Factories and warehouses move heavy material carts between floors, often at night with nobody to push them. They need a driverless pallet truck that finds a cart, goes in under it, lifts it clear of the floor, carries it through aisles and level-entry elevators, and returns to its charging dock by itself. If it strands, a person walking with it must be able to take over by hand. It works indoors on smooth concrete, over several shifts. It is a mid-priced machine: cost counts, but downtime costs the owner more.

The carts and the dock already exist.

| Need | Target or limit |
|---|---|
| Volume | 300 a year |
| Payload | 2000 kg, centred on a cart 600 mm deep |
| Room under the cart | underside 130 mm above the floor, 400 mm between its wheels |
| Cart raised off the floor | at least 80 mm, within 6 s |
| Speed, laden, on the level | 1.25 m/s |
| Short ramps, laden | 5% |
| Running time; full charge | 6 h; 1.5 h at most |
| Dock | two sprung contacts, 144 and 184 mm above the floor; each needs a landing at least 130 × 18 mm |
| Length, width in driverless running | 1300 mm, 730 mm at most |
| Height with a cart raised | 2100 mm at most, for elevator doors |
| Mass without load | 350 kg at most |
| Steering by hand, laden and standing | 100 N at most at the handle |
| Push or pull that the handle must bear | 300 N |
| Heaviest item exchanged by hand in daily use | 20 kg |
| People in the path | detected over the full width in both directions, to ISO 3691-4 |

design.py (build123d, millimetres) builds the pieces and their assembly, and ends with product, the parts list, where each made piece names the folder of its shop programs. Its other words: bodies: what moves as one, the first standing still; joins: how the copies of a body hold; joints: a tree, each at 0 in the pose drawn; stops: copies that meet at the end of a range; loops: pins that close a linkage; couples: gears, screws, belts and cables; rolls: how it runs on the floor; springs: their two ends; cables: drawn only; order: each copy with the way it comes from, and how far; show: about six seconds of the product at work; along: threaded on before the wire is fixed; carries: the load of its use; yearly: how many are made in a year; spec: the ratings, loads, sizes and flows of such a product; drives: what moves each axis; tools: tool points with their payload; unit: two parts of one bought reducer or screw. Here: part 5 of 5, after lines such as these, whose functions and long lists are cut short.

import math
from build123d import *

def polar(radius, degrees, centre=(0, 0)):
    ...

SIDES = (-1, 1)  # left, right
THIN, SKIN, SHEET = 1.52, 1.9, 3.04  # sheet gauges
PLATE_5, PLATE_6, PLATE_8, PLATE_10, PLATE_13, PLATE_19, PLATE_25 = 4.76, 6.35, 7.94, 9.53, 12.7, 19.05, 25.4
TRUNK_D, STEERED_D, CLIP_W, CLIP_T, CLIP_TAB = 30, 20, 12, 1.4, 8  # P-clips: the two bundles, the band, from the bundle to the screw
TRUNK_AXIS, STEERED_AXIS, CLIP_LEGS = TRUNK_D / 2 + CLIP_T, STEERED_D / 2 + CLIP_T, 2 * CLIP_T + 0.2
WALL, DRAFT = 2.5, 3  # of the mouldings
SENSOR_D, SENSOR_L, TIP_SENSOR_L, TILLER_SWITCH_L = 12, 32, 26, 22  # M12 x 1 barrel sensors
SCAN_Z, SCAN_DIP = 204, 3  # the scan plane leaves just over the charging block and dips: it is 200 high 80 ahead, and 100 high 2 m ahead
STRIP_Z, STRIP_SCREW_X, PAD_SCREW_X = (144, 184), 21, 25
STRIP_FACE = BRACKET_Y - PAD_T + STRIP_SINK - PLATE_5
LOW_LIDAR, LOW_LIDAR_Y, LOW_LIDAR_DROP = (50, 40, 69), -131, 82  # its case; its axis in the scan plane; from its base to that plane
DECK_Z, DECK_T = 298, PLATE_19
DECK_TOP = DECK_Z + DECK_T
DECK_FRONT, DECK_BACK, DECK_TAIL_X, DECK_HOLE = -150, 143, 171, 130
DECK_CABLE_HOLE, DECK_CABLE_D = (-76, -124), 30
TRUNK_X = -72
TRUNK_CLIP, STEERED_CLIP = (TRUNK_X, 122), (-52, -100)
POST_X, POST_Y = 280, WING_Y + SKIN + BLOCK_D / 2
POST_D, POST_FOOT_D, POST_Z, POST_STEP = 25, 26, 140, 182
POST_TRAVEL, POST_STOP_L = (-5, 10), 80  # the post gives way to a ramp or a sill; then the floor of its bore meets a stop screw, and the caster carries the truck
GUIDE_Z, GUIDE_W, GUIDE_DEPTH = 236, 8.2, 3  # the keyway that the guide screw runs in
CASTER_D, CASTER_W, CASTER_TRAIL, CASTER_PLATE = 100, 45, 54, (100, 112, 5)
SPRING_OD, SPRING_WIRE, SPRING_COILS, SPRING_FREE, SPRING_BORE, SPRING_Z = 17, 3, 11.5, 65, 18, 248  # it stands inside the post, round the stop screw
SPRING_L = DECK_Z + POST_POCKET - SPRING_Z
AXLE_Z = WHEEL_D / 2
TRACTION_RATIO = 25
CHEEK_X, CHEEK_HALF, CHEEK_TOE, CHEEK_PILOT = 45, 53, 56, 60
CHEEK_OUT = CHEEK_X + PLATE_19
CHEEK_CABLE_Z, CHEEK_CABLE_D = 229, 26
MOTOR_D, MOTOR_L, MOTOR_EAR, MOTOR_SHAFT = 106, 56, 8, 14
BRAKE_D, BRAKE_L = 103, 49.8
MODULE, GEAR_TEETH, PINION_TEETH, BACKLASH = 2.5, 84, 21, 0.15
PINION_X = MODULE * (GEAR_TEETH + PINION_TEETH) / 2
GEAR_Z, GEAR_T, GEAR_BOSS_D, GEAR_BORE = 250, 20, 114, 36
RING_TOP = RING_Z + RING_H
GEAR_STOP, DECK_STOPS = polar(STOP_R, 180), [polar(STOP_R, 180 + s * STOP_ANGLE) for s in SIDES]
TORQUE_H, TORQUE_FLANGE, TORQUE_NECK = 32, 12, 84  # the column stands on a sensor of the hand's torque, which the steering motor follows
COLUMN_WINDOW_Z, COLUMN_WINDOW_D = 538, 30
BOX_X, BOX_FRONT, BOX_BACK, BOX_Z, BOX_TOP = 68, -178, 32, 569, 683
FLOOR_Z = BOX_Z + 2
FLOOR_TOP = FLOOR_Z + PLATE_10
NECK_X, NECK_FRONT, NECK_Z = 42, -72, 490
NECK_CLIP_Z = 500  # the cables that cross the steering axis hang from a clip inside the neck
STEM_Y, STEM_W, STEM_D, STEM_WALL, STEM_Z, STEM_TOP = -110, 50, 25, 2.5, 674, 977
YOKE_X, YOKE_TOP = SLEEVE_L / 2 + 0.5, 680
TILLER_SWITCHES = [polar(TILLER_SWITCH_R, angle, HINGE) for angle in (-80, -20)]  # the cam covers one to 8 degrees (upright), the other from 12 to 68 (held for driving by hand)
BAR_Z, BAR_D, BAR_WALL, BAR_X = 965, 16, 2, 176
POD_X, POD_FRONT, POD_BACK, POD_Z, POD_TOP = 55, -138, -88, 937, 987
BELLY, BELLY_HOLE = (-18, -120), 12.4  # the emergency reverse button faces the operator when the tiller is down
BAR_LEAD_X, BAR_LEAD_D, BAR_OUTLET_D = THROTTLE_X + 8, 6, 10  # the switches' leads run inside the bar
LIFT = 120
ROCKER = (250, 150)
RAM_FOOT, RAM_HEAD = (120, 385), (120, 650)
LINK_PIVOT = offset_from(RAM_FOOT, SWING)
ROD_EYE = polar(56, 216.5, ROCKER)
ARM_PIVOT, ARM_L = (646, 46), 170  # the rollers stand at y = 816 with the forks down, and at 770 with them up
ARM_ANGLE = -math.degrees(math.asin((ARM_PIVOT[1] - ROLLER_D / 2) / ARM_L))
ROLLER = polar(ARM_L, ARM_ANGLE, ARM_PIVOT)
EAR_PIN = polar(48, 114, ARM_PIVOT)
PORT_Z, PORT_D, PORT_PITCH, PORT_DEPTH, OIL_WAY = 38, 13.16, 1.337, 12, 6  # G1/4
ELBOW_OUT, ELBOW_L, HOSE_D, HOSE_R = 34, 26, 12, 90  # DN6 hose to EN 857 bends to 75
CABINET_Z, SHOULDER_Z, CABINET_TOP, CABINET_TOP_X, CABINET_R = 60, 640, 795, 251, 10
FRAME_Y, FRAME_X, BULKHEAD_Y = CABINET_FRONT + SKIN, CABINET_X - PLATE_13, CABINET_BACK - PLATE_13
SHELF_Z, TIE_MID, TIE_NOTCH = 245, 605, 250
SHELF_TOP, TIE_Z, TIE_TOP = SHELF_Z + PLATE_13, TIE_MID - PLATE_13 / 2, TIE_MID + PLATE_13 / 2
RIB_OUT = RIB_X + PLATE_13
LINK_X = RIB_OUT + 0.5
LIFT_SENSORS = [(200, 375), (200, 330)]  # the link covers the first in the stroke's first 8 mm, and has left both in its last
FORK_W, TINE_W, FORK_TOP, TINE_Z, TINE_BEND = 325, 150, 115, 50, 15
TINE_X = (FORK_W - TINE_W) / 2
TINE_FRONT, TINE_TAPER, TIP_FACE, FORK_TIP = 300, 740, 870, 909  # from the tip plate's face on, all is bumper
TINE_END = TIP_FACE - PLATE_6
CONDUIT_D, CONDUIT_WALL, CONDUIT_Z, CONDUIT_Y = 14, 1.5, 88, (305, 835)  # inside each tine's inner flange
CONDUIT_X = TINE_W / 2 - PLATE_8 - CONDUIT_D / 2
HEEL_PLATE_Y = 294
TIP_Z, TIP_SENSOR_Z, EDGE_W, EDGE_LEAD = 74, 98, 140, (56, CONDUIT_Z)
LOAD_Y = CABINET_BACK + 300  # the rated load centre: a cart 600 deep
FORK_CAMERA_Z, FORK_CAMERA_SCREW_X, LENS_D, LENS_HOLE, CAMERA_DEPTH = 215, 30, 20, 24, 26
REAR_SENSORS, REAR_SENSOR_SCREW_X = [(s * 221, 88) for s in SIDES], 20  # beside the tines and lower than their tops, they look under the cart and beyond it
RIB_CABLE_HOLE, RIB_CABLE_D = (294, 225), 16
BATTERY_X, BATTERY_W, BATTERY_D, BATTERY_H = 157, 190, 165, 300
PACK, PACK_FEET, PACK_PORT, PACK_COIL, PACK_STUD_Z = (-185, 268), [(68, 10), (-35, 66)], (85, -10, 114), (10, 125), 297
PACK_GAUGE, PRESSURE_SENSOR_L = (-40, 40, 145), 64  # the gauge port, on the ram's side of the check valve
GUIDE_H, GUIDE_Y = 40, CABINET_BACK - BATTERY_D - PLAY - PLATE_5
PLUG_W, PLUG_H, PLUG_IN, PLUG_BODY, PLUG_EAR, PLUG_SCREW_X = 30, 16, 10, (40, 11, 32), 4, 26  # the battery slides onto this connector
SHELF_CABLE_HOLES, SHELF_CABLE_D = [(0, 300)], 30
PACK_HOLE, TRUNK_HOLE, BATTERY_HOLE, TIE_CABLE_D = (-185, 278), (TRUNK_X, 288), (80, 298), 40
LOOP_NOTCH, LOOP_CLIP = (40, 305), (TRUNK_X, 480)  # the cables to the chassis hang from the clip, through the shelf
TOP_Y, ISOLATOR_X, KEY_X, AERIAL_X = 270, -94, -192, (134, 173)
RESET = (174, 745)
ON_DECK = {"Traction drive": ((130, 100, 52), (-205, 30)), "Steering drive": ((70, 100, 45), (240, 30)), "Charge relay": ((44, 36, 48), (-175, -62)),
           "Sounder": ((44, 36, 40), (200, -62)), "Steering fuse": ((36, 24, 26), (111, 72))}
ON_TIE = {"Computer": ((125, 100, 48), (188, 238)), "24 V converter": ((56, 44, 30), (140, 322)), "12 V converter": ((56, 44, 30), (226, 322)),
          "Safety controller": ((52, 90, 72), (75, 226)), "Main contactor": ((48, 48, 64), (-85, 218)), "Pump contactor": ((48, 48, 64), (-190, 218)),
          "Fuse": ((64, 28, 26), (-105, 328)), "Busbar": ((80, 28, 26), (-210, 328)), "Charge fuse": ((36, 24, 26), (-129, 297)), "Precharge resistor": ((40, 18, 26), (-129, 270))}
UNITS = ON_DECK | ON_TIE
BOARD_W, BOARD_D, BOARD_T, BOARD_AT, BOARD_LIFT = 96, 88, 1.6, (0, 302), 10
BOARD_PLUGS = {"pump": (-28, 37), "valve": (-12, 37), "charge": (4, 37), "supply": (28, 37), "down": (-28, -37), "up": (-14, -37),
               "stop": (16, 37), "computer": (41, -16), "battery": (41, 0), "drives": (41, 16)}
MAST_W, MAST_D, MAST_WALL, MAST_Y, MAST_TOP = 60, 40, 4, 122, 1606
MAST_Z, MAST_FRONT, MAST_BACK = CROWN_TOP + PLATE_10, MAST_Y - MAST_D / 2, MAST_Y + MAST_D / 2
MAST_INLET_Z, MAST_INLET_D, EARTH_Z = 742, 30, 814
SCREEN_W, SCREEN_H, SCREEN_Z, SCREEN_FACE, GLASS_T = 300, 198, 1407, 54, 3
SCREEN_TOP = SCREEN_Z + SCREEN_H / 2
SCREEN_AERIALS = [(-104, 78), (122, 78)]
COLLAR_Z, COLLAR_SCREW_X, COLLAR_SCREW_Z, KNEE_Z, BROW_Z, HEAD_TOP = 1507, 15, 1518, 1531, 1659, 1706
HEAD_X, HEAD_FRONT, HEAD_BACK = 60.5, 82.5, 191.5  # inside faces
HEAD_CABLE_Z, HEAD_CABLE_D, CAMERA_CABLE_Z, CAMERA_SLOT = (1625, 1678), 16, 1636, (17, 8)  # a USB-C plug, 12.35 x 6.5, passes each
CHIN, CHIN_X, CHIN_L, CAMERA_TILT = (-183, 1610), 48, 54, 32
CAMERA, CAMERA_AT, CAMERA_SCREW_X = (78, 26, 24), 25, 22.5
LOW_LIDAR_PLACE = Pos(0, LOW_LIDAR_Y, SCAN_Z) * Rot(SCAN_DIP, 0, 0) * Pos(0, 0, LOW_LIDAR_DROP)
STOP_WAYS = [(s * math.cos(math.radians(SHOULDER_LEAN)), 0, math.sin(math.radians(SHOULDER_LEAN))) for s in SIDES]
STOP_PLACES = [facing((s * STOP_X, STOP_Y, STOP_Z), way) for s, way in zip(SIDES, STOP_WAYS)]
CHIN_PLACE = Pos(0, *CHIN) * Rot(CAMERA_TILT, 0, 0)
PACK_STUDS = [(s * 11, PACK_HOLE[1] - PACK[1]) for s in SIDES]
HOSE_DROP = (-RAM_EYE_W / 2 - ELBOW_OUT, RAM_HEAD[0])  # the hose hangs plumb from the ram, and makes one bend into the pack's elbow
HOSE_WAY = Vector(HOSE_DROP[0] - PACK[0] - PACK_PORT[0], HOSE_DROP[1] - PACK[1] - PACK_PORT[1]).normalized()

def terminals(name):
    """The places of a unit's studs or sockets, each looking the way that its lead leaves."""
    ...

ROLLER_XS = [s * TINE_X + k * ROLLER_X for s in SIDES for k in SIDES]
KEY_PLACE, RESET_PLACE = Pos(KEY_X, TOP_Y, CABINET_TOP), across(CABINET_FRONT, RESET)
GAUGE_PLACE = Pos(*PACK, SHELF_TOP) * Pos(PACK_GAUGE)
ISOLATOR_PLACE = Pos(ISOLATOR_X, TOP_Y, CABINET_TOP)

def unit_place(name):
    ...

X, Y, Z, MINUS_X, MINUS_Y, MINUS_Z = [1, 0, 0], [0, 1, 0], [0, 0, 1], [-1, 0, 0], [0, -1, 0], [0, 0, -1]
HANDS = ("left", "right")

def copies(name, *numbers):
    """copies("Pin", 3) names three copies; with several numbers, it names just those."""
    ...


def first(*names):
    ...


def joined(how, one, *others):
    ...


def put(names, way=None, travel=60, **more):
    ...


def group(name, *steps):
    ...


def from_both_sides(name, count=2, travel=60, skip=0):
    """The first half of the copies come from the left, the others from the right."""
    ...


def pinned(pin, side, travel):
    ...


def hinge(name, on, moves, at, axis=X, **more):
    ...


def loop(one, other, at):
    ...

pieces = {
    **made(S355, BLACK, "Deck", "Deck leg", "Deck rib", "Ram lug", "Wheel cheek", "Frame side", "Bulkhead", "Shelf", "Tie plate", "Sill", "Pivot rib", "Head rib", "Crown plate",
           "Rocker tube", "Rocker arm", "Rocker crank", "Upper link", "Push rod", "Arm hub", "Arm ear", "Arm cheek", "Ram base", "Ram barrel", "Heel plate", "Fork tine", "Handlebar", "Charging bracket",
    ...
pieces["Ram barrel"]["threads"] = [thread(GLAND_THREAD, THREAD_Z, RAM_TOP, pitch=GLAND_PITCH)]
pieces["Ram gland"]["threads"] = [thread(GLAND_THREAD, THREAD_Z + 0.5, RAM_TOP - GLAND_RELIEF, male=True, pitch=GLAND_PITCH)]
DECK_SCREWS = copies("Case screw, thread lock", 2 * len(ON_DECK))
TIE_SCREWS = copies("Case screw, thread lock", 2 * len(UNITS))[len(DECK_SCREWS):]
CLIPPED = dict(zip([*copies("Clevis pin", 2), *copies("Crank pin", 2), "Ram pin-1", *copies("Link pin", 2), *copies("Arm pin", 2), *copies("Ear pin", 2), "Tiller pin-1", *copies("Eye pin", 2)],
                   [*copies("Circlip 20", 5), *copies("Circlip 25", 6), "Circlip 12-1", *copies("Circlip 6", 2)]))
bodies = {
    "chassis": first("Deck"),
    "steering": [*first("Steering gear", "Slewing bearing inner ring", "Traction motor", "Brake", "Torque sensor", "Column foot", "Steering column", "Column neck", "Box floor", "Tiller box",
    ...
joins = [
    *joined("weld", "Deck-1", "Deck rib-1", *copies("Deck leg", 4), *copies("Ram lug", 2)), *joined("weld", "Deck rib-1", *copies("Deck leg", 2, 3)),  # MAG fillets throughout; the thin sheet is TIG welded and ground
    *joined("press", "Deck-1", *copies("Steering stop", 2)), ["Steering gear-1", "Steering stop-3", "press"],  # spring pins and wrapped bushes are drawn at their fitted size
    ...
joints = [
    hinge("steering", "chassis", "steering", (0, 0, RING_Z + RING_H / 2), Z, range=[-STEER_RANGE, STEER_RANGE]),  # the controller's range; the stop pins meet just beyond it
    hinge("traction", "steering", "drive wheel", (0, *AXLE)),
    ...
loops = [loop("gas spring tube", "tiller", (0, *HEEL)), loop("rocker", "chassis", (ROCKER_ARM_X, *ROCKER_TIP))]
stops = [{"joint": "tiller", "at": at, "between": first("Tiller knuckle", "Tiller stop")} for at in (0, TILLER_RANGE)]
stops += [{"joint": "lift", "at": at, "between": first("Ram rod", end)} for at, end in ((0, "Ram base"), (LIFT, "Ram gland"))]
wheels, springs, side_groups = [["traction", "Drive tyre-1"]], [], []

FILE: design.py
for n, (s, hand) in enumerate(zip(SIDES, HANDS), 1):
    two, x, out = (2 * n - 1, 2 * n), s * TINE_X, [s, 0, 0]
    post, swivel, wheel, link, push_rod, arm = (f"{hand} {name}" for name in ("caster post", "caster swivel", "caster wheel", "link", "push rod", "roller arm"))
    bodies |= {post: [f"Caster post-{n}", f"Stem screw-{n}", f"Caster plate-{n}"], swivel: [f"Caster fork-{n}"], wheel: [f"Caster wheel-{n}"],
               link: [f"Upper link-{n}", *copies("Link bush", *two)], push_rod: [f"Push rod-{n}", *copies("Rod bush", *two)],
               arm: [f"Arm hub-{n}", f"Roller axle-{n}", f"Ear pin-{n}", CLIPPED[f"Ear pin-{n}"], *copies("Roller shim", 3 * n)[-3:], *copies("Roller bearing inner ring", 4 * n)[-4:],
                     *[copy for name in ("Arm ear", "Arm cheek", "Arm bush", "Axle set screw", "Roller spacer") for copy in copies(name, *two)]]}
    joints += [{"name": post, "type": "slide", "on": "chassis", "moves": post, "at": [s * POST_X, POST_Y, GUIDE_Z], "axis": Z, "range": list(POST_TRAVEL)},  # it drops only where the floor falls away
               hinge(swivel, post, swivel, (s * POST_X, POST_Y, POST_Z), Z), hinge(wheel, swivel, wheel, (s * POST_X, POST_Y + CASTER_TRAIL, CASTER_D / 2)),
               hinge(link, "fork frame", link, (s * (LINK_X + PLATE_19 / 2), *LINK_PIVOT)), hinge(push_rod, "rocker", push_rod, (x, *ROD_EYE)), hinge(arm, "fork frame", arm, (x, *ARM_PIVOT))]
    loops += [loop(link, "chassis", (s * (LINK_X + PLATE_19 / 2), *RAM_FOOT)), loop(push_rod, arm, (x, *EAR_PIN))]
    stops += [{"joint": post, "at": at, "between": [f"Caster post-{n}", end]} for at, end in zip(POST_TRAVEL, (f"Guide screw-{n}", f"Post stop screw-{n}"))]
    springs += [{"copy": f"Caster spring-{n}", "from": [post, [s * POST_X, POST_Y, SPRING_Z]], "to": ["chassis", [s * POST_X, POST_Y, SPRING_Z + SPRING_L]]}]
    wheels += [[wheel, f"Caster wheel-{n}"]]
    joins += [*joined("press", f"Caster block-{n}", *copies("Post bush", *two)), *joined("press", f"Upper link-{n}", *copies("Link bush", *two)),
              *joined("press", f"Push rod-{n}", *copies("Rod bush", *two)), [f"Rocker arm-{n}", f"Clevis bush-{n}", "press"], [f"Rocker crank-{3 * n - 2}", f"Crank bush-{n}", "press"],
              *joined("weld", f"Arm hub-{n}", *copies("Arm ear", *two), *copies("Arm cheek", *two)), *joined("press", f"Arm hub-{n}", *copies("Arm bush", *two)),
              *joined("weld", f"Fork tine-{n}", f"Tip plate-{n}", f"Conduit-{n}", f"Pivot rib-{n}"), [f"Tip plate-{n}", f"Safety edge-{n}", "glue"]]
    for k in two:
        roller, rings = f"load roller {k}", copies("Roller bearing outer ring", 2 * k - 1, 2 * k)
        bodies[roller] = [f"Load roller tyre-{k}", f"Load roller core-{k}", *rings]
        joints += [hinge(roller, arm, roller, (ROLLER_XS[k - 1], *ROLLER))]
        wheels += [[roller, f"Load roller tyre-{k}"]]
        joins += joined("press", f"Load roller core-{k}", *rings)
        bearings = [[f"Roller bearing {ring} ring-{j}" for ring in ("inner", "outer")] for j in (2 * k - 1, 2 * k)]
        side_groups += [group(roller, put([f"Load roller core-{k}", f"Load roller tyre-{k}"]), put(bearings[0], MINUS_X), put(f"Roller spacer-{k}", X), put(bearings[1], X))]
    side_groups += [
        group(f"{hand} caster", put(f"Caster block-{n}"), put(f"Post bush-{two[0]}", MINUS_Z), put(f"Post bush-{two[1]}", Z), put(f"Caster post-{n}", MINUS_Z, 120),
              put(f"Guide screw-{n}", [-s, 0, 0]), put([f"Caster {part}-{n}" for part in ("plate", "fork", "wheel")], MINUS_Z), put(f"Stem screw-{n}", [-s, 0, 0]), put(f"Caster spring-{n}", Z, 70)),
        group(f"{hand} post stop", put(f"Post stop screw-{n}"), put(f"Post lock nut-{n}", MINUS_Z, 90)),
        group(link, put(f"Upper link-{n}"), put(copies("Link bush", *two), out)),
        group(push_rod, put(f"Push rod-{n}"), put(copies("Rod bush", *two), out)),
        group(arm, put(f"Arm hub-{n}"), *from_both_sides("Arm ear", 2, 80, two[0] - 1), *from_both_sides("Arm cheek", 2, 40, two[0] - 1), *from_both_sides("Arm bush", 2, 40, two[0] - 1),
              *[put(f"@load roller {k}", Z, 100) for k in two], put(copies("Roller shim", 3 * n)[-3:], Z), put(f"Roller axle-{n}", out, 150),
              put(copies("Axle set screw", *two), [0, *polar(1, ARM_ANGLE)], 20), put(f"@{push_rod}", Z), *pinned(f"Ear pin-{n}", -s, 70)),
    ]

order = [
    put("Deck-1"), put(copies("Deck leg", 1, 3), MINUS_Z), put(copies("Deck leg", 2, 4), MINUS_Z), put("Deck rib-1", MINUS_Z, 130), put(copies("Ram lug", 2), Z), put(copies("Steering stop", 2), MINUS_Z),
    *side_groups,
    group("wheel drive", put([*first("Reducer hub", "Reducer sun"), *copies("Reducer flange", 2)]), put(first("Drive rim", "Drive tyre"), X, 100), put(copies("Wheel screw", 6), X),
          *from_both_sides("Wheel cheek"), *from_both_sides("Cheek grommet"), *from_both_sides("Reducer screw", 12), put(first("Traction motor", "Traction rotor"), MINUS_X, 180), put(copies("Motor screw", 4), MINUS_X),
          put(first("Brake", "Brake disc"), X), put(copies("Brake screw", 3), X, 80), put("Steering gear-1", Z), put(copies("Cheek screw", 4), MINUS_Z, 200), put("Steering stop-3", Z),
          put(first("Slewing bearing inner ring", "Slewing bearing outer ring"), Z)),
    group("column", put("Box floor-1"), put(copies("Eye lug", 2), Z), put(copies("Tiller yoke", 2), Z), put("Steering column-1", MINUS_Z), put("Column neck-1", MINUS_Z),
          put("Column foot-1", MINUS_Z), put("Column grommet-1", path=[[0, -16, 0], [0, 0, -80], [0, -60, 0]]), put(copies("Tiller switch", 2), MINUS_X), put(copies("Sensor lock nut", 6, 7), MINUS_X),
          put("Column clip-2", MINUS_Z), put("Neck screw, thread lock-1", MINUS_Y), put("Neck nut-1", path=[[0, 12, 0], [0, 0, -40]])),
    put("@wheel drive", MINUS_Z, 150), put(copies("Ring screw", 8), Z), put("Torque sensor-1", Z), put(copies("Gear screw", 6), Z, 80),
    put("@column", Z, 80), put(copies("Column screw", 6), Z, 330), put("Proximity switch-1", Z), put("Sensor lock nut-1", Z),
    put(first("Steering servo", "Steering servo output"), Z, 100), put(copies("Servo screw", 4), Z, 40), put("Steering pinion-1", MINUS_Z), put("Pinion washer-1", MINUS_Z), put("Pinion screw-1", MINUS_Z),
    put("Front guard-1", path=[[0, 0, -62], [0, -220, 0]]), put("Rear guard-1", path=[[0, 0, -45], [0, 130, 0]]), put("Guard screw, thread lock-1", path=[[0, 0, -20], [-250, 0, 0]]),
    put(copies("Guard screw, thread lock", 2, 3, 4), MINUS_Z, 80),
    put("Deck grommet-1", Z), put(first("Cable clip", "Column clip"), Z), put(copies("Clip screw, thread lock", 2), Z),
    put([f"@{hand} post stop" for hand in HANDS], Z, 90), put([f"@{hand} caster" for hand in HANDS], MINUS_Z, 80), put(copies("Caster block screw", 4), Z),
    put(first(*ON_DECK), Z), put(DECK_SCREWS, Z), put(copies("Stud boot", 4), Z),
    group("piston", put("Ram rod-1"), put("Piston seal-1", in_place="opened")),
    group("gland", put("Ram gland-1"), put("Gland O-ring-1", in_place="opened"), put("Rod wiper-1", MINUS_Z)),
    group("ram", put("Ram base-1"), put("Ram barrel-1", MINUS_Z), put("@piston", MINUS_Z, 200), put("@gland", MINUS_Z, 100), put("Hose fitting-1", MINUS_X)),
    put("@ram", Z, 80), put("@left link", MINUS_X, 30), put("@right link", X, 30), *pinned("Link pin-1", 1, 115),
    group("rocker", put("Rocker tube-1"), put("Rocker crank-2", MINUS_X, 120), put("Rocker crank-3", X, 120), put("Rocker crank-1", MINUS_X, 90), put("Rocker crank-4", X, 90),
          *from_both_sides("Rocker arm"), *from_both_sides("Rocker bush"), *from_both_sides("Clevis bush"), *from_both_sides("Crank bush")),
    group("fork frame", put("Bulkhead-1"), put(copies("Fork tine", 2), MINUS_Z, 100), put(copies("Conduit", 2), MINUS_Z, 80), put(copies("Tip plate", 2), Y), put("Heel plate-1", Z),
          put("Shelf-1", MINUS_Y), put("Battery guide-1", MINUS_Y, 200), put(copies("Head rib", 2), MINUS_Y, 300),
          put("Tie plate-1", Z, 120), put("Crown plate-1", Z), put(copies("Pivot rib", 2), MINUS_Y, 200), *from_both_sides("Frame side"), put("Sill-1", MINUS_Y),
          put(copies("Tie grommet", 3), Z), put("Shelf grommet-1", Z), *from_both_sides("Rib grommet", 2, 30), put("Cable clip-2", MINUS_Y), put("Clip screw, thread lock-3", MINUS_Y), put("Battery connector-1", MINUS_Y), put(copies("Connector screw", 2), MINUS_Y),
          put(copies("Tip sensor", 2), Y), put(copies("Sensor lock nut", 4, 5), Y), put(copies("Safety edge", 2), Y), put("Proximity switch-2", X), put("Proximity switch-3", MINUS_X),
          *[put(f"Sensor lock nut-{n}", path=[[24 * s, 0, 0], [0, -60, 0]]) for n, s in zip((2, 3), SIDES)],
          put("Fork camera-1", MINUS_Y, 200), put(copies("Fork camera screw", 2), Y),
          put(copies("Rear sensor", 2), path=[[0, -20, 0], [0, 0, -70]]), put(copies("Rear sensor screw, thread lock", 4), Y),
          put("@rocker", MINUS_Y, 200), put("Rocker shaft-1", X, 580), *from_both_sides("Shaft cap"), *from_both_sides("Shaft screw"),
          *[put(f"@{hand} roller arm", path=[[0, 0, -16], [0, 8, 0], [0, 0, -130]]) for hand in HANDS], put(copies("Arm shims", 4), MINUS_Z),
          put("Arm pin-1", MINUS_X, 170), put("Arm shims-5", path=[[11, 0, 0], [0, 0, -60]]), put(CLIPPED["Arm pin-1"], in_place="opened"),
          put("Arm pin-2", X, 170), put("Arm shims-6", path=[[-11, 0, 0], [0, 0, -60]]), put(CLIPPED["Arm pin-2"], in_place="opened"),
          *pinned("Crank pin-1", 1, 62), put("Index screw-1", X, 30), *pinned("Crank pin-2", -1, 62), put("Index screw-2", MINUS_X, 30),
          put(first(*ON_TIE), Z), put(TIE_SCREWS, Z),
          put(copies("Board standoff", 4), Z), put("Controller board-1", Z), put(copies("Board screw", 4), Z)),
    put("@fork frame", Y, 300), put(copies("Clevis shims", 4), MINUS_Z), *pinned("Clevis pin-1", -1, 60), *pinned("Clevis pin-2", 1, 60),
    put("Link pin-2", path=[[130, 0, 0], [0, 150, 0]]), put("Circlip 25-2", in_place="opened"), *pinned("Ram pin-1", 1, 80),
    group("power pack", put("Power pack-1"), put("Pressure sensor-1", Z, 20)),
    put("@power pack", path=[[-12, 0, 0], [0, 220, 0]]), put(copies("Pack screw, thread lock", 2), Z, 40), put("Pack hatch-1", Y), put(copies("Cover screw, thread lock", 20)[16:], Y),
    group("cabinet hood", put("Cabinet top-1"), put("Cabinet front-1", MINUS_Y), put(copies("Hood tab", 2), Y),
          *[step for n, way in enumerate(STOP_WAYS, 1) for step in (put(f"Emergency stop button-{n}", list(way)), put(f"Contact block-{n}", [-v for v in way], 30))],
          put(first("Key switch", "Key switch cap"), Z), put("Key contact block-1", MINUS_Z), put("Reset button-1", MINUS_Y), put("Contact block-3", Y, 30), put("Isolator knob-1", Z), put("Isolator switch-1", MINUS_Z),
          put(copies("Radio aerial", 2), Z), put(copies("Aerial nut", 2), MINUS_Z)),
    put("@cabinet hood", Z, 700), put(copies("Cover screw, thread lock", 8)[4:], MINUS_Y, 15), put("Cabinet back-1", Y), put(copies("Cover screw, thread lock", 12)[8:], Y),
    put(first("Gas spring tube", "Gas spring rod"), Z), *pinned("Eye pin-1", 1, 70), put("Tiller box-1", Z, 220),
    group("pod front", put("Pod front-1"), put("Belly switch-1", [0, *polar(1, 90 + DRAFT)]), put("Belly switch nut-1", path=[[0, *polar(-8, 90 + DRAFT)], [0, 30, 0]])),
    group("tiller", put("Tiller sleeve-1"), *from_both_sides("Tiller heel"), *from_both_sides("Tiller knuckle"), put("Tiller stem-1", Z, 120), put("Stem plate-1", MINUS_Y), put("Handlebar-1", X, 220), *from_both_sides("Tiller bush"),
          put("@pod front", MINUS_Y), put("Pod back-1", Y), put(copies("Pod screw", 2), Y), put("Lift switch-1", MINUS_X, 140), put("Throttle-1", X, 140),
          put("Switch set screw-1", MINUS_Y, 20), put("Switch set screw-2", Y, 20),
          *from_both_sides("Grip", 2, 120)),
    put("@tiller", path=[[0, 0, 12], [0, 6, 0], [0, 0, 90]]),
    *[put(pin, X, 95, aside={"Tiller box-1": [0, 0, 120]}) for pin in ("Tiller pin-1", "Tiller stop-1", "Eye pin-2")],  # the box is slid up the stem meanwhile
    put("Circlip 12-1", in_place="opened"), put("Circlip 6-2", in_place="opened"), put(copies("Box screw, thread lock", 2), Y, 20),
    group("boom lid", put("Boom lid-1"), put(copies("Boom nut", 1, 3), X, 10), put(copies("Boom nut", 2, 4), MINUS_X, 10)),
    group("head", put("Head front-1"), put(copies("Elbow nut", 2), Y, 10), put("Head left-1", MINUS_X), put("Head right-1", X), put("Head back-1", Y), put("Head frame-1", Z, 120), put("Head lid-1", Z),
          put(copies("Boom side", 2), MINUS_Y), put("Boom floor-1", MINUS_Z),
          put("Camera bracket-1", MINUS_Y), put("Head grommet-1", MINUS_Y, 20), put("Camera grommet-1", MINUS_Y, 12), put("@boom lid", Z), put(copies("Boom screw, thread lock", 1, 3), MINUS_X), put(copies("Boom screw, thread lock", 2, 4), X), put("Camera visor-1", MINUS_Y),
          put("Visor clamp-1", path=[[0, -14, 0], [0, 0, -52], [0, -60, 0]]), put(copies("Visor screw", 2), Y, 25), put("Depth camera-1", [0, *polar(1, 180 + CAMERA_TILT)]),
          put(copies("Camera screw", 2), [0, *polar(1, CAMERA_TILT - 90)], 20), put(first("Mast lidar", "Mast lidar window", "Mast lidar plug"), Z), put(copies("Lidar screw, thread lock", 2), Z),
          put(copies("Elbow screw, thread lock", 2), MINUS_Y, 20)),
    group("mast", put("Mast foot-1"), put("Mast-1", Z), put("Earth screw-1", MINUS_Y), put("Screen tray-1", MINUS_Y), put(copies("Tray screw, thread lock", 4), MINUS_Y),
          put("Mast grommet-1", Y), put("Screen grommet-1", MINUS_Y), put(first("Wi-Fi aerial", "Mobile aerial"), Z),
          put(copies("Aerial nut", 3, 4), MINUS_Z, 20), put("Screen-1", MINUS_Y), put(copies("Screen screw, thread lock", 4), Y), put("@head", Z, 120), put(copies("Collar screw, thread lock", 2), MINUS_Y)),
    put("@mast", Z), put(copies("Mast screw, thread lock", 4), Z),
    group("contacts", put("Charging block-1"), put(copies("Charging strip", 2), MINUS_Y), put(copies("Strip screw", 4), MINUS_Y), put(copies("Strip spring washer", 4), Y), put(copies("Strip nut", 4), Y)),
    group("safety lidar", put("Safety lidar-1"), put("Lidar wedge-1", Z), put(copies("Safety lidar screw", 2), [0, *polar(1, 90 + SCAN_DIP)], 30)),
    put("@safety lidar", MINUS_Y), put(copies("Wedge screw, thread lock", 2), Z),
    group("charging plate", put("Charging bracket-1"), put(copies("Charging brace", 2), Y), put("@contacts", MINUS_Y), put(copies("Block screw, thread lock", 2), MINUS_Y)),
    put("@charging plate", MINUS_Y, 80), put(copies("Bracket screw, thread lock", 4), Z),
    group("cover", put("Front cover-1"), put("Cover top-1", Z)),
    put("@cover", MINUS_Y, 300), put(copies("Cover screw, thread lock", 2), MINUS_Y), *from_both_sides("Cover screw, thread lock", 2, 30, 2),
    group("battery", put("Battery-1"), put("Battery plate-1", Y), put(copies("Cover screw, thread lock", 16)[12:], Y)),
    put("@battery", Y, 200), put(copies("Battery screw", 2), Y),
]


# ================================================================ wiring
def cable(diameter, colour, *legs, radius=None):
    """Each leg is a body and the corners of the run on it; from one leg to the next the cable hangs free."""
    radius, through = radius or 3.4 * diameter, []
    for body, *corners in legs:
        corners = [Vector(corner) for corner in corners]
        ways = [(b - a).normalized() for a, b in zip(corners, corners[1:])]
        stations = [(corners[0], ways[0])]
        for corner, before, after in zip(corners[1:], ways, ways[1:]):
            turn = math.radians(before.get_angle(after))
            if turn > 0.02:
                back, inside = radius * math.tan(turn / 2), radius / math.cos(turn / 2) - radius
                stations += [(corner - before * back, before), (corner + (after - before).normalized() * inside, (before + after).normalized()), (corner + after * back, after)]
        stations += [(corners[-1], ways[-1])]
        through += [[body, [round(v, 1) for v in at], [round(v, 3) for v in way]] for at, way in stations]
    return {"d": diameter, "finish": f"{colour} rubber", "through": through}


def on(name, k):
    return tuple((unit_place(name) * terminals(name)[k]).position)


def safe(name):
    return on("Safety controller", SAFE_SOCKETS.index(name))


def coil(name):
    (_, depth, _), (x, y) = UNITS[name]
    return (x, y + depth / 2, unit_place(name).position.Z + 30)


def plug(name):
    return (BOARD_AT[0] + BOARD_PLUGS[name][0], BOARD_AT[1] + BOARD_PLUGS[name][1], TIE_TOP + BOARD_LIFT + BOARD_T)


def behind(place, u=0, v=0, depth=SKIN + 42):
    """A terminal at the back of a panel switch's contact block."""
    return tuple((place * Pos(u, v, -depth)).position)


def moved(point, x=0, y=0, z=0):
    return (point[0] + x, point[1] + y, point[2] + z)


def at_height(point, z):
    return (*point[:2], z)


def hop(start, z, end, *via):
    """Plumb from start to the height z, across, and plumb to end."""
    return [start, *[at_height(point, z) for point in (start, *via, end)], end]


def inside(diameter, colour, *corners):
    return cable(diameter, colour, ("fork frame", *corners))


def on_deck(diameter, colour, *corners):
    return cable(diameter, colour, ("chassis", *corners))


def into(name, k, run=34, v=0, w=0):
    """The last corner before a drive's socket, and the socket."""
    socket = moved(on(name, k), y=v, z=w)
    return [moved(socket, x=-math.copysign(run, socket[0])), socket]


def trunk_runs(start, height, lane):
    """Down the bulkhead and in a hanging loop to the deck, with a clip at each end: the corners on the frame, and those on the chassis. lane: the place in the bundle."""
    x, z = TRUNK_X + lane[0], DECK_TOP + TRUNK_AXIS + lane[1]
    hole, wall = (x, TRUNK_HOLE[1] - lane[1], TIE_Z - 15), BULKHEAD_Y - TRUNK_AXIS - lane[1]
    return [*hop(start, height, hole), (x, wall, LOOP_CLIP[1] + 25), (x, wall, z)], [(x, DECK_BACK + 12, z), (x, TRUNK_CLIP[1] - 20, z)]


def trunk(diameter, colour, start, height, lane, *ends):
    """From the cabinet to the deck; the end may be a socket of the traction drive."""
    on_frame, on_chassis = trunk_runs(start, height, lane)
    if isinstance(ends[0], int):
        last = into("Traction drive", ends[0], 14)
        on_chassis[-1], ends = (on_chassis[0][0], last[0][1], on_chassis[0][2]), last
    return cable(diameter, colour, ("fork frame", *on_frame), ("chassis", *on_chassis, *ends))


def steered_runs(lane, run):
    """Out of the column's window to the clip in the neck, and in a wide bight to the clip on the deck: the corners on the steering, and those on the chassis."""
    (x, y), z, hanging = run[-1][:2], COLUMN_WINDOW_Z - lane[1], NECK_FRONT + PLATE_5 + STEERED_AXIS + lane[1]
    side, front, low = BIGHT[0] + lane[0], STEERED_CLIP[1] + lane[1], DECK_TOP + STEERED_AXIS - lane[0]
    return [*run, (x, y, z), (lane[0], hanging, z), (lane[0], hanging, NECK_CLIP_Z - CLIP_W)], [(side, front, BIGHT[1]), (side, front, low), (STEERED_CLIP[0] - 32, front, low)]


def steered(diameter, colour, lane, socket, *legs):
    """From the steered unit to a socket of the traction drive."""
    (on_steering, on_chassis), end = steered_runs(lane, legs[-1]), into("Traction drive", *socket)
    return cable(diameter, colour, *legs[:-1], ("steering", *on_steering), ("chassis", *on_chassis, (end[0][0], -55, end[0][2]), *end))


def steered_to_safety(diameter, colour, name, lane, run):
    """From the steered unit across the steering axis and up the trunk, to the safety controller."""
    on_steering, over_deck = steered_runs(lane, run)
    on_frame, on_chassis = trunk_runs(safe(name), 732 + lane[0], LANES[name])
    aside = [(-82 - lane[1] / 2, -55, 358 - lane[0]), (on_chassis[1][0], 55, 358 - lane[0])]
    return cable(diameter, colour, ("steering", *on_steering), ("chassis", *over_deck, *aside, *on_chassis[::-1]), ("fork frame", *on_frame[::-1]))


def from_tiller_switch(at, name, lane):
    x, hole = -YOKE_X - TILLER_SWITCH_L + 2.5, (lane[0], lane[1] - 4)
    return steered_to_safety(3, "yellow", name, lane, [(x, at[0] + 4, at[1]), (x, -20 + lane[0], at[1]), (*hole, FLOOR_TOP + 22), (*hole, FLOOR_Z)])


def from_battery(diameter, colour, x, lane, height, *ends):
    """Up before the battery, over it, and through the tie plate."""
    start = (BATTERY_X + x, GUIDE_Y - PLUG_BODY[1] / 2 - 0.5, SHELF_TOP + (GUIDE_H + PLUG_BODY[2]) / 2)
    hole = (BATTERY_HOLE[0] + lane[0], BATTERY_HOLE[1] + lane[1], TIE_Z - 24)
    return inside(diameter, colour, start, at_height(start, hole[2]), *hop(hole, height, *ends))


def from_tiller(k, lane, *lead):
    """Out of the stem's foot, and in a slack loop beside the gas spring."""
    x, y, hole = 13 + 3 * k, STEM_Y + 5, (lane[0], lane[1] - 4)
    return steered(2.5, "grey", lane, (0, 40, 3 * k - 3, 3), ("tiller", *lead, (x, y, BAR_Z - 90), (x, y, STEM_Z - 4)),
                   [(x, y + 5, FLOOR_TOP + 50), (x, y + 5, FLOOR_TOP + 8), (x, y + 40, FLOOR_TOP + 8), (x, y + 45, BOX_TOP - 20), (x, hole[1], BOX_TOP - 20), (*hole, FLOOR_TOP + 25), (*hole, FLOOR_Z)])


def through_cheek(start, y, lane):
    """From the motor or brake through its cheek, and up through the steering gear."""
    return hop(start, CHEEK_CABLE_Z, (lane[0], 3.5 - lane[1], GEAR_Z + 30), *[(math.copysign(CHEEK_X, start[0]), y)] * (y != start[1]))


def from_wheel(diameter, colour, start, y, lane, socket):
    return steered(diameter, colour, lane, socket, through_cheek(start, y, lane))


def up_the_mast(diameter, k, lane, *ends):
    x, z, start = lane[0], MAST_INLET_Z + lane[1], on("Computer", k)
    return inside(diameter, "black", start, at_height(start, 712), (110, 236, z - 8), (x, 215, z), (x, MAST_Y + lane[2], z), *ends)


def to_aerial(k, side, at):
    x, y = 6 * side, MAST_FRONT - 11
    return up_the_mast(2.5, k, (x, 7, 8), (x, MAST_Y + 8, SCREEN_Z + 3), (x, y, SCREEN_Z + 3), (x + 20 * side, y, SCREEN_Z + 25), (at[0], y + 4, SCREEN_Z + 70), (at[0], y + 4, SCREEN_TOP - 6.5), (at[0], at[1] + 3, SCREEN_TOP - 6.5))


def down_the_neck(start, height, x, y):
    """Between the head ribs and through the shelf."""
    below = SHELF_CABLE_HOLES[0][1] + y
    return [*hop(start, height, (x, TIE_NOTCH - 14 + y, TIE_Z - 40)), (x, below, TIE_Z - 110)], below


def to_fork_tip(side, name, lane, *ends):
    """Through the tine's conduit, in its upper (1) or lower (-1) half."""
    neck = side * (6 + 2.5 * lane)
    run, y = down_the_neck(safe(name), 700 + 3 * lane, neck, 2 - 2.5 * lane)
    x, drop, z = side * (TINE_X - CONDUIT_X), HEEL_PLATE_Y - 7 + 2.5 * lane, CONDUIT_Z + 2.5 * lane
    return inside(4, "yellow", *run, (neck, y, ROCKER[1] + 50), (x, drop, ROCKER[1] + 10), (x, drop, z), (x, CONDUIT_Y[1] + 2, z), *ends)


def to_rear_sensor(side, name, at):
    """Under the shelf, and through the pivot rib."""
    neck, (y, z) = side * 5, RIB_CABLE_HOLE
    run, _ = down_the_neck(safe(name), 709, neck, y - SHELF_CABLE_HOLES[0][1])
    return inside(4, "yellow", *run, (neck, y, z), (at[0], y, z), (at[0], y, at[1]), (at[0], BULKHEAD_Y - CAMERA_DEPTH, at[1]))


def to_lift_switch(name, side, at):
    x, y = side * 13, TIE_NOTCH - 25
    return inside(3, "grey", *hop(plug(name), 652, (x, y, at[1]), *[(x, TIE_NOTCH + 8)] * (side < 0)), (x, *at), (side * (SENSOR_L + 1 - RIB_OUT), *at))


PACK_PLUS, PACK_MINUS = [(PACK[0] + u, PACK[1] + v, SHELF_TOP + PACK_STUD_Z) for u, v in PACK_STUDS]
VALVE = (PACK[0] + PACK_COIL[0], PACK[1] - 67, SHELF_TOP + PACK_COIL[1] + 15)
HOSE_FROM = tuple(Vector(*PACK, SHELF_TOP) + Vector(PACK_PORT) + HOSE_WAY * 20)
HOSE_TO = (*HOSE_DROP, RAM_HEAD[1] - PORT_Z - ELBOW_L)
TIP_SENSOR_TAIL = TIP_FACE + 7.5 - TIP_SENSOR_L
LIDAR_SOCKETS = [tuple((LOW_LIDAR_PLACE * Pos(-LOW_LIDAR[0] / 2, -4, -drop)).position) for drop in (12, 24)]
STRIP_ENDS = [(-STRIP_SCREW_X - 2.5, STRIP_FACE + 27, z) for z in STRIP_Z]
SERVO_PLUGS = [(PINION_X + 39, s * 9, DECK_TOP + 155) for s in SIDES]
MOTOR_OUTLET = (-CHEEK_OUT - 22, 0, AXLE_Z + MOTOR_D / 2 + 8)
CAMERA_PLUG = tuple((CHIN_PLACE * Pos(0, 6 - CAMERA_AT, CAMERA[2])).position)
BRAKE_OUTLET, BRAKE_LANE = (CHEEK_OUT + BRAKE_L / 2, 0, AXLE_Z + BRAKE_D / 2), (6.5, 1)
TORQUE_OUTLET, TORQUE_LANE = (0, -GEAR_BORE / 2, RING_TOP + TORQUE_H / 2), (-7.5, -2.5)
PRESSURE_PLUG = tuple((GAUGE_PLACE * Pos(0, 0, PRESSURE_SENSOR_L)).position)
DECK_HOLES = [moved((*DECK_CABLE_HOLE, 0), *polar(7.5, angle)) for angle in (180, 270, 0, 90)]
LANES = {"plus": (-10, -3), "minus": (-4, -9.5), "charge": (9, 4), "CAN": (1, 0), "data": (5, -10), "24 V": (-8.5, 7), "lidar": (5, 10.5), "steering": (12, -2), "traction": (0.5, 7.5),
         "traction off": (7, -4), "steering off": (-1, 12), "relay": (10, -7.5), "upright": (1, -12.5), "lowered": (-5, 12), "brake": (-4, 4), "torque": (-12, 4)}  # in the trunk's clips
BIGHT = (60, 400)  # x and z of the steered cables' belly: 285 lie between their clips, and full lock takes 250
SAFE_SOCKETS = ["left stop", "contactor", "left edge", "left tip", "right edge", "right tip", "mode", "pressure", "left rear", "right rear", "brake", "torque",
                "lidar", "traction off", "traction", "steering", "upright", "lowered", "steering off", "right stop", "computer", "supply", "board", "reset"]

# Rails: 48 V from the battery (30 Ah; blind-mate connector, 100 A fuse, the isolator's first pole; 16 mm2), 30 A rated and 90 A peak behind the main contactor;
#        24 V 5 A and 12 V 8 A from the two converters, behind the 10 A fuse and the key switch, which also precharges the drives through 47 ohm.
#        Charging: 30 A from the strips, which the charge relay keeps dead, through the 40 A fuse and the isolator's second pole to the battery.
#        Open, the isolator parts battery, loads and charge lead each from the others: the relay drops, and the truck is dead on its charger too.
# Both drives take 24 V for their logic, sounder and switches from the converter, so a stop leaves them awake.
# Traction motor (21 A, 63 A peak; 6 mm2) and its encoder: traction drive, through the column.
# Brake (24 V 1 A): straight from the safety controller, through two of its contacts in series. No drive can hold it off.
# Throttle, raise, lower and horn switch, and belly switch (it reverses the drive away from the operator): the traction drive's inputs, through the column.
# Steering motor (10 A, 30 A peak), its encoder, the home switch and the sounder: steering drive, which takes its supply (4 mm2 behind the 20 A fuse)
#        and CAN from the traction drive. Each drive has a torque-off line of its own from the safety controller.
# Pump motor (25 A): pump contactor. Coils of the pump contactor, lowering valve and charge relay: the controller board's three outputs,
#        whose 24 V passes the safety controller's two contacts in series. Lift switches: the board's inputs. CAN: computer, board, battery, safety controller and both drives.
# Safety controller: reads the key, stop buttons, reset button, safety edges, tip sensors, rear sensors, tiller switches, torque sensor, pressure sensor, both encoders and the safety lidar.
#   Stop: it opens the main contactor, the brake's 24 V and the coils' 24 V, and takes the torque off both drives. A field stop clears by itself after 2 s; all others need the reset.
#   Mode: the key alone selects it, on two contacts. Driverless needs the tiller upright and then the reset; pulling the tiller down stops the truck until the next reset.
#        By hand the truck moves only with the tiller held from 12 to 68 degrees; let go, it brakes and both drives lose their torque.
#        The steering motor then adds five times the hand's torque, at 30 degrees a second at most, and loses its torque if it turns faster, or against or without the hand.
#   Speed: in both modes it falls with the steering angle, so that a turn stays under 0.11 m/s2: 1.25 m/s to 3 degrees, 0.7 at 10, 0.5 at 20. Up to there all that truck and cart sweep
#        lies within the lidar's 147 degrees; its field is 1.2 m long at full speed, bends with the steering, and is off by hand.
#        Down a ramp, which the map marks, the truck keeps to 0.7 m/s and the field to its full length; laden and driven by hand, it keeps to 0.7 everywhere.
#        Beyond 20 degrees, forks first, in lifts and for docking the truck creeps at 0.15 m/s, and docks with rated torque at most.
#   Forks first: the rear sensors look under the cart, and with the tip sensors guard its whole width to 300 beyond it; a laden truck stops from creep in 25 mm.
#        Their fields shrink only for the last 300 before a taught stand. The safety edges guard the bare forks.
#   Load: 2000 kg stand on 109 bar. If the raised load stands on more than 115, the truck only lowers; the relief valve opens at 130. The fork camera centres the forks under the cart within 10.
# Screen, mast lidar and cameras: computer, with their 12 V or 5 V in the same cable. Aerials and the safety lidar's data: computer.
# Lugs, plugs and ties are left out, and each loop is drawn as it hangs with the forks down and the wheel straight
cables = [
    # 48 V
    from_battery(8, "red", -11, (-6, -5), 708, on("Fuse", 1)),
    from_battery(8, "black", 0, (-2, 6), 720, on("Busbar", 3), (-60, 340)),
    inside(8, "red", on("Fuse", 0), moved(on("Fuse", 0), z=35), behind(ISOLATOR_PLACE, -8, 9, 75), behind(ISOLATOR_PLACE, -8, 9)),
    inside(8, "red", behind(ISOLATOR_PLACE, 8, -9), behind(ISOLATOR_PLACE, 8, -9, 64), moved(on("Main contactor", 1), z=20), on("Main contactor", 1)),
    inside(8, "red", *hop(on("Main contactor", 0), 704, on("Pump contactor", 1))),
    inside(8, "red", *hop(on("Pump contactor", 0), 704, PACK_PLUS)),
    inside(8, "black", *hop(on("Busbar", 1), 666, PACK_MINUS)),
    trunk(8, "red", on("Main contactor", 0), 704, LANES["plus"], 7),
    trunk(8, "black", on("Busbar", 2), 692, LANES["minus"], 6),
    inside(8, "red", behind(ISOLATOR_PLACE, 8, 9), behind(ISOLATOR_PLACE, 8, 9, 62), moved(on("Charge fuse", 1), z=20), on("Charge fuse", 1)),
    trunk(8, "red", on("Charge fuse", 0), 680, LANES["charge"], (-66, 70, 352), (-66, 30, 412), at_height(on("Charge relay", 1), 412), on("Charge relay", 1)),
    on_deck(8, "red", STRIP_ENDS[1], *hop(at_height(DECK_HOLES[0], STRIP_Z[1]), 400, on("Charge relay", 0))),
    on_deck(8, "black", STRIP_ENDS[0], at_height(DECK_HOLES[1], STRIP_Z[0]), at_height(DECK_HOLES[1], 385), (-104, 10, 385), *into("Traction drive", 6, 39)),
    on_deck(8, "red", *into("Traction drive", 8, 24)[::-1], (-70, 72, 408), at_height(on("Steering fuse", 0), 408), on("Steering fuse", 0)),
    on_deck(5, "red", on("Steering fuse", 1), at_height(on("Steering fuse", 1), 372), *into("Steering drive", 4, 24, 2.5)),
    on_deck(5, "black", *into("Traction drive", 3, 40)[::-1], (-60, 64, 385), (60, 64, 385), *into("Steering drive", 4, 42, -2.5)),
    on_deck(6, "violet", *into("Traction drive", 5, 24, 0, 2)[::-1], (-60, 80, 396), (110, 80, 396), *into("Steering drive", 5, 40)),
    # key switch, 24 V and 12 V
    inside(4, "red", *hop(behind(ISOLATOR_PLACE, -8, -9), 728, on("Fuse", 2))),
    inside(4, "red", *hop(on("Fuse", 3), 733, behind(KEY_PLACE, 8))),
    inside(4, "red", *hop(behind(KEY_PLACE, -8), 734, on("24 V converter", 0), (-120, 345), (60, 345))),
    inside(4, "red", *hop(behind(KEY_PLACE, -8), 722, on("Precharge resistor", 0))),
    inside(4, "red", *hop(on("Precharge resistor", 1), 694, on("Main contactor", 0))),
    inside(4, "black", *hop(on("Busbar", 0), 728, on("24 V converter", 1), (-200, 350), (70, 350))),
    inside(4, "red", *hop(on("24 V converter", 0), 660, on("12 V converter", 0), (160, 322))),
    inside(4, "black", *hop(on("24 V converter", 1), 666, on("12 V converter", 1), (175, 326))),
    inside(5, "grey", *hop(on("24 V converter", 2), 676, plug("supply"))),
    inside(5, "grey", *hop(on("24 V converter", 3), 702, safe("supply"))),
    trunk(5, "grey", on("24 V converter", 4), 740, LANES["24 V"], 9),
    on_deck(5, "grey", *into("Traction drive", 9, 30)[::-1], (-60, 74, 362), (50, 72, 362), (90, 55, 355), (150, 55, 345), *into("Steering drive", 7, 24)),
    inside(4, "grey", *hop(on("12 V converter", 2), 676, on("Computer", 10), (196, 302), (196, 250))),
    # stop circuit
    inside(5, "yellow", behind(STOP_PLACES[0]), behind(STOP_PLACES[0], depth=62), (-150, 250, 722), at_height(safe("left stop"), 722), safe("left stop")),
    inside(5, "yellow", behind(STOP_PLACES[1]), behind(STOP_PLACES[1], depth=62), (160, 262, 708), at_height(safe("right stop"), 708), safe("right stop")),
    inside(4, "grey", behind(RESET_PLACE), behind(RESET_PLACE, depth=66), at_height(safe("reset"), RESET[1]), safe("reset")),
    inside(4, "grey", safe("contactor"), at_height(safe("contactor"), 698), (-45, 257, 698), moved(coil("Main contactor"), 40, 15), moved(coil("Main contactor"), y=15), coil("Main contactor")),
    inside(5, "yellow", *hop(safe("board"), 700, plug("stop"))),
    inside(5, "violet", *hop(safe("computer"), 700, on("Computer", 7))),
    inside(4, "yellow", *hop(behind(KEY_PLACE, 0, -10), 716, safe("mode"), (-150, 232))),
    inside(4, "yellow", PRESSURE_PLUG, at_height(PRESSURE_PLUG, 560), *hop(moved((*PACK_HOLE, 580), -5, 12.5), 738, safe("pressure"), (-130, 235))),
    trunk(4, "yellow", safe("traction off"), 714, LANES["traction off"], 4),
    trunk(4, "yellow", safe("steering off"), 704, LANES["steering off"], (-60, 81, 378), (140, 81, 378), *into("Steering drive", 6, 30)),
    steered_to_safety(5, "yellow", "brake", BRAKE_LANE, through_cheek(BRAKE_OUTLET, 0, BRAKE_LANE)),
    steered_to_safety(3, "yellow", "torque", TORQUE_LANE, [TORQUE_OUTLET, moved(TORQUE_OUTLET, y=11), moved(TORQUE_OUTLET, y=11, z=40), (-13, 2, 400), (TORQUE_LANE[0] - 1, 3.5 - TORQUE_LANE[1], 450)]),
    trunk(5, "green", safe("traction"), 708, LANES["traction"], 10),
    trunk(5, "green", safe("steering"), 720, LANES["steering"], (-60, 68, 335), (60, 68, 335), (90, 50, 335), (140, 50, 335), *into("Steering drive", 8, 30)),
    trunk(5, "yellow", safe("lidar"), 726, LANES["lidar"], (-84, 60, 432), at_height(DECK_HOLES[3], 432), at_height(DECK_HOLES[3], LIDAR_SOCKETS[1][2]), LIDAR_SOCKETS[1]),
    from_tiller_switch(TILLER_SWITCHES[0], "upright", (-0.5, 7)), from_tiller_switch(TILLER_SWITCHES[1], "lowered", (4, 7)),
    *[to_rear_sensor(s, f"{hand} rear", at) for s, hand, at in zip(SIDES, HANDS, REAR_SENSORS)],
    *[to_fork_tip(s, f"{hand} edge", -1, (s * (TINE_X - EDGE_LEAD[0]), TINE_END - 6, EDGE_LEAD[1]), (s * (TINE_X - EDGE_LEAD[0]), TIP_FACE, EDGE_LEAD[1])) for s, hand in zip(SIDES, HANDS)],
    *[to_fork_tip(s, f"{hand} tip", 1, (s * (TINE_X - CONDUIT_X), TIP_SENSOR_TAIL, CONDUIT_Z + 5), (s * (TINE_X - 4), TIP_SENSOR_TAIL, TIP_SENSOR_Z)) for s, hand in zip(SIDES, HANDS)],
    # controller board
    inside(4, "grey", plug("pump"), at_height(plug("pump"), 656), (-55, 306, 684), (-150, 306, 684), moved(coil("Pump contactor"), 40, 15), moved(coil("Pump contactor"), y=15), coil("Pump contactor")),
    inside(4, "grey", *hop(plug("valve"), 676, moved((*PACK_HOLE, 580), 5, 12.5), (-140, 300)), (-240, 250, 570), (*VALVE[:2], 540), VALVE),
    trunk(4, "grey", plug("charge"), 646, LANES["relay"], (-120, -29, 395), moved(coil("Charge relay"), y=15, z=48), moved(coil("Charge relay"), y=15), coil("Charge relay")),
    trunk(7, "violet", plug("drives"), 660, LANES["CAN"], 5),
    from_battery(5, "violet", 11, (7, -2), 645, plug("battery")),
    inside(5, "violet", *hop(plug("computer"), 690, on("Computer", 7), (120, 280))),
    to_lift_switch("down", -1, LIFT_SENSORS[0]), to_lift_switch("up", 1, LIFT_SENSORS[1]),
    # computer
    up_the_mast(6, 0, (0, 0, 2), (0, MAST_Y + 2, SCREEN_Z - 2), (0, MAST_FRONT - SKIN - 20, SCREEN_Z - 2)),
    up_the_mast(6, 1, (-7, -3, 0), (-7, MAST_Y, KNEE_Z), (0, MAST_Y, HEAD_CABLE_Z[1]), (0, HEAD_FRONT - THIN, HEAD_CABLE_Z[1])),
    up_the_mast(4, 2, (7, -3, 0), (7, MAST_Y, KNEE_Z), (0, MAST_Y - 10, HEAD_CABLE_Z[0]), (0, 0, HEAD_CABLE_Z[0]), (0, -100, CAMERA_CABLE_Z), at_height(CAMERA_PLUG, CAMERA_CABLE_Z), CAMERA_PLUG),
    *[to_aerial(k, s, at) for k, s, at in zip((3, 4), SIDES, SCREEN_AERIALS)],
    inside(4, "black", *down_the_neck(on("Computer", 5), 716, 0, -8)[0], (0, SHELF_CABLE_HOLES[0][1] - 8, FORK_CAMERA_Z), (0, BULKHEAD_Y - CAMERA_DEPTH, FORK_CAMERA_Z)),
    trunk(6, "green", on("Computer", 6), 720, LANES["data"], (-76, 55, 425), at_height(DECK_HOLES[2], 425), at_height(DECK_HOLES[2], LIDAR_SOCKETS[0][2]), LIDAR_SOCKETS[0]),
    *[inside(2.5, "black", *hop(on("Computer", k), 714, (x, TOP_Y, CABINET_TOP - 8), (200, 240))) for k, x in zip((8, 9), AERIAL_X)],
    # steering
    on_deck(7, "orange", SERVO_PLUGS[0], moved(SERVO_PLUGS[0], x=28), *into("Steering drive", 0, 28)),
    on_deck(5, "green", SERVO_PLUGS[1], moved(SERVO_PLUGS[1], x=22), *into("Steering drive", 1, 24)),
    on_deck(4, "grey", on("Sounder", 0), moved(on("Sounder", 0), z=30), moved(on("Steering drive", 2), x=-18, z=40), *into("Steering drive", 2, 18)),
    on_deck(4, "grey", (*GEAR_STOP, DECK_Z + 29), (*GEAR_STOP, 372), (-50, 60, 372), (140, 54, 372), *into("Steering drive", 3, 24)),
    # through the column
    from_wheel(10, "orange", moved(MOTOR_OUTLET, y=4), 4, (0, -4.5), (2, 44)),
    from_wheel(6, "green", moved(MOTOR_OUTLET, y=-7), -7, (-5.5, 3), (1, 30)),
    *[from_tiller(1 + s, lane, *hop((s * BAR_LEAD_X, STEM_Y, BAR_Z - BAR_D / 2), BAR_Z + 1, (3 * s, STEM_Y, BAR_Z - 20))) for s, lane in zip(SIDES, ((-4, 7.5), (6.5, 5)))],
    from_tiller(1, (1.5, 4), (BELLY[0] + 5.5, BELLY[1] + 2.5, POD_TOP - 8), (0, STEM_Y - 1, POD_TOP - 8), (0, STEM_Y, BAR_Z - 20)),
    cable(HOSE_D, "black", ("ram barrel", HOSE_TO, moved(HOSE_TO, z=-40)), ("fork frame", (*HOSE_DROP, HOSE_FROM[2] + HOSE_R + 20), (*HOSE_DROP, HOSE_FROM[2]), HOSE_FROM), radius=HOSE_R),
]
product = {
    "name": "Autonomous pallet forklift AGV, 2000 kg",
    "yearly": 300,
    "pieces": pieces, "bodies": bodies, "joins": joins, "joints": joints, "loops": loops, "stops": stops, "springs": springs, "cables": cables, "order": order,
    "couples": [{"follows": "pinion", "drive": "steering", "ratio": -GEAR_TEETH / PINION_TEETH, "between": first("Steering pinion", "Steering gear")},
                {"follows": "traction rotor", "drive": "traction", "ratio": TRACTION_RATIO, "between": first("Reducer sun", "Reducer hub"), "unit": True}],
    "drives": [{"joint": "traction", "by": first("Traction motor", "Traction rotor"), "rated": 72, "peak": 214, "speed": 682, "brake": True},  # 3.2 and 9.5 N m x 25 x 0.9; 1.25 m/s
               {"joint": "steering", "by": first("Steering servo", "Steering servo output"), "rated": 150, "peak": 300, "speed": 90},  # 1.27 N m x 200, held to the gearbox's rating
               {"joint": "lift", "by": first("Ram rod", "Ram barrel"), "rated": 23500, "peak": 25500, "speed": 26, "brake": True}],  # 120 bar, and the relief valve's 130; no brake holds it but the pack's check valve
    "tools": [{"on": "Fork tine-2", "at": [TINE_X, LOAD_Y, FORK_TOP], "payload_kg": 2000}],  # both tines share the load
    "rolls": {"along": MINUS_Y, "wheels": wheels, "driven_by": "traction"},
    "carries": [{"on": copies("Fork tine", 2), "newtons": 19620}],
    "show": [{"move": {"traction": -300}, "seconds": 1.2}, {"move": {"lift": LIFT}, "seconds": 1.5}, {"move": {"traction": 150}, "seconds": 1.3},
             {"move": {"steering": 75}, "seconds": 0.7}, {"move": {"steering": -45, "tiller": 60}, "seconds": 1}, {"move": {"steering": 0, "tiller": 0, "lift": 0}, "seconds": 1.3}],
    "spec": {"size": [660, 1145, 1790], "grams": 300000, "volts": 48, "watts": 240, "run_hours": 6,
             "loads": [{"on": "Charging block-1", "newtons": 2040, "way": Y}, {"in": "Ram barrel-1", "bar": 130}]},  # the drive's peak push against the dock; the relief valve
}
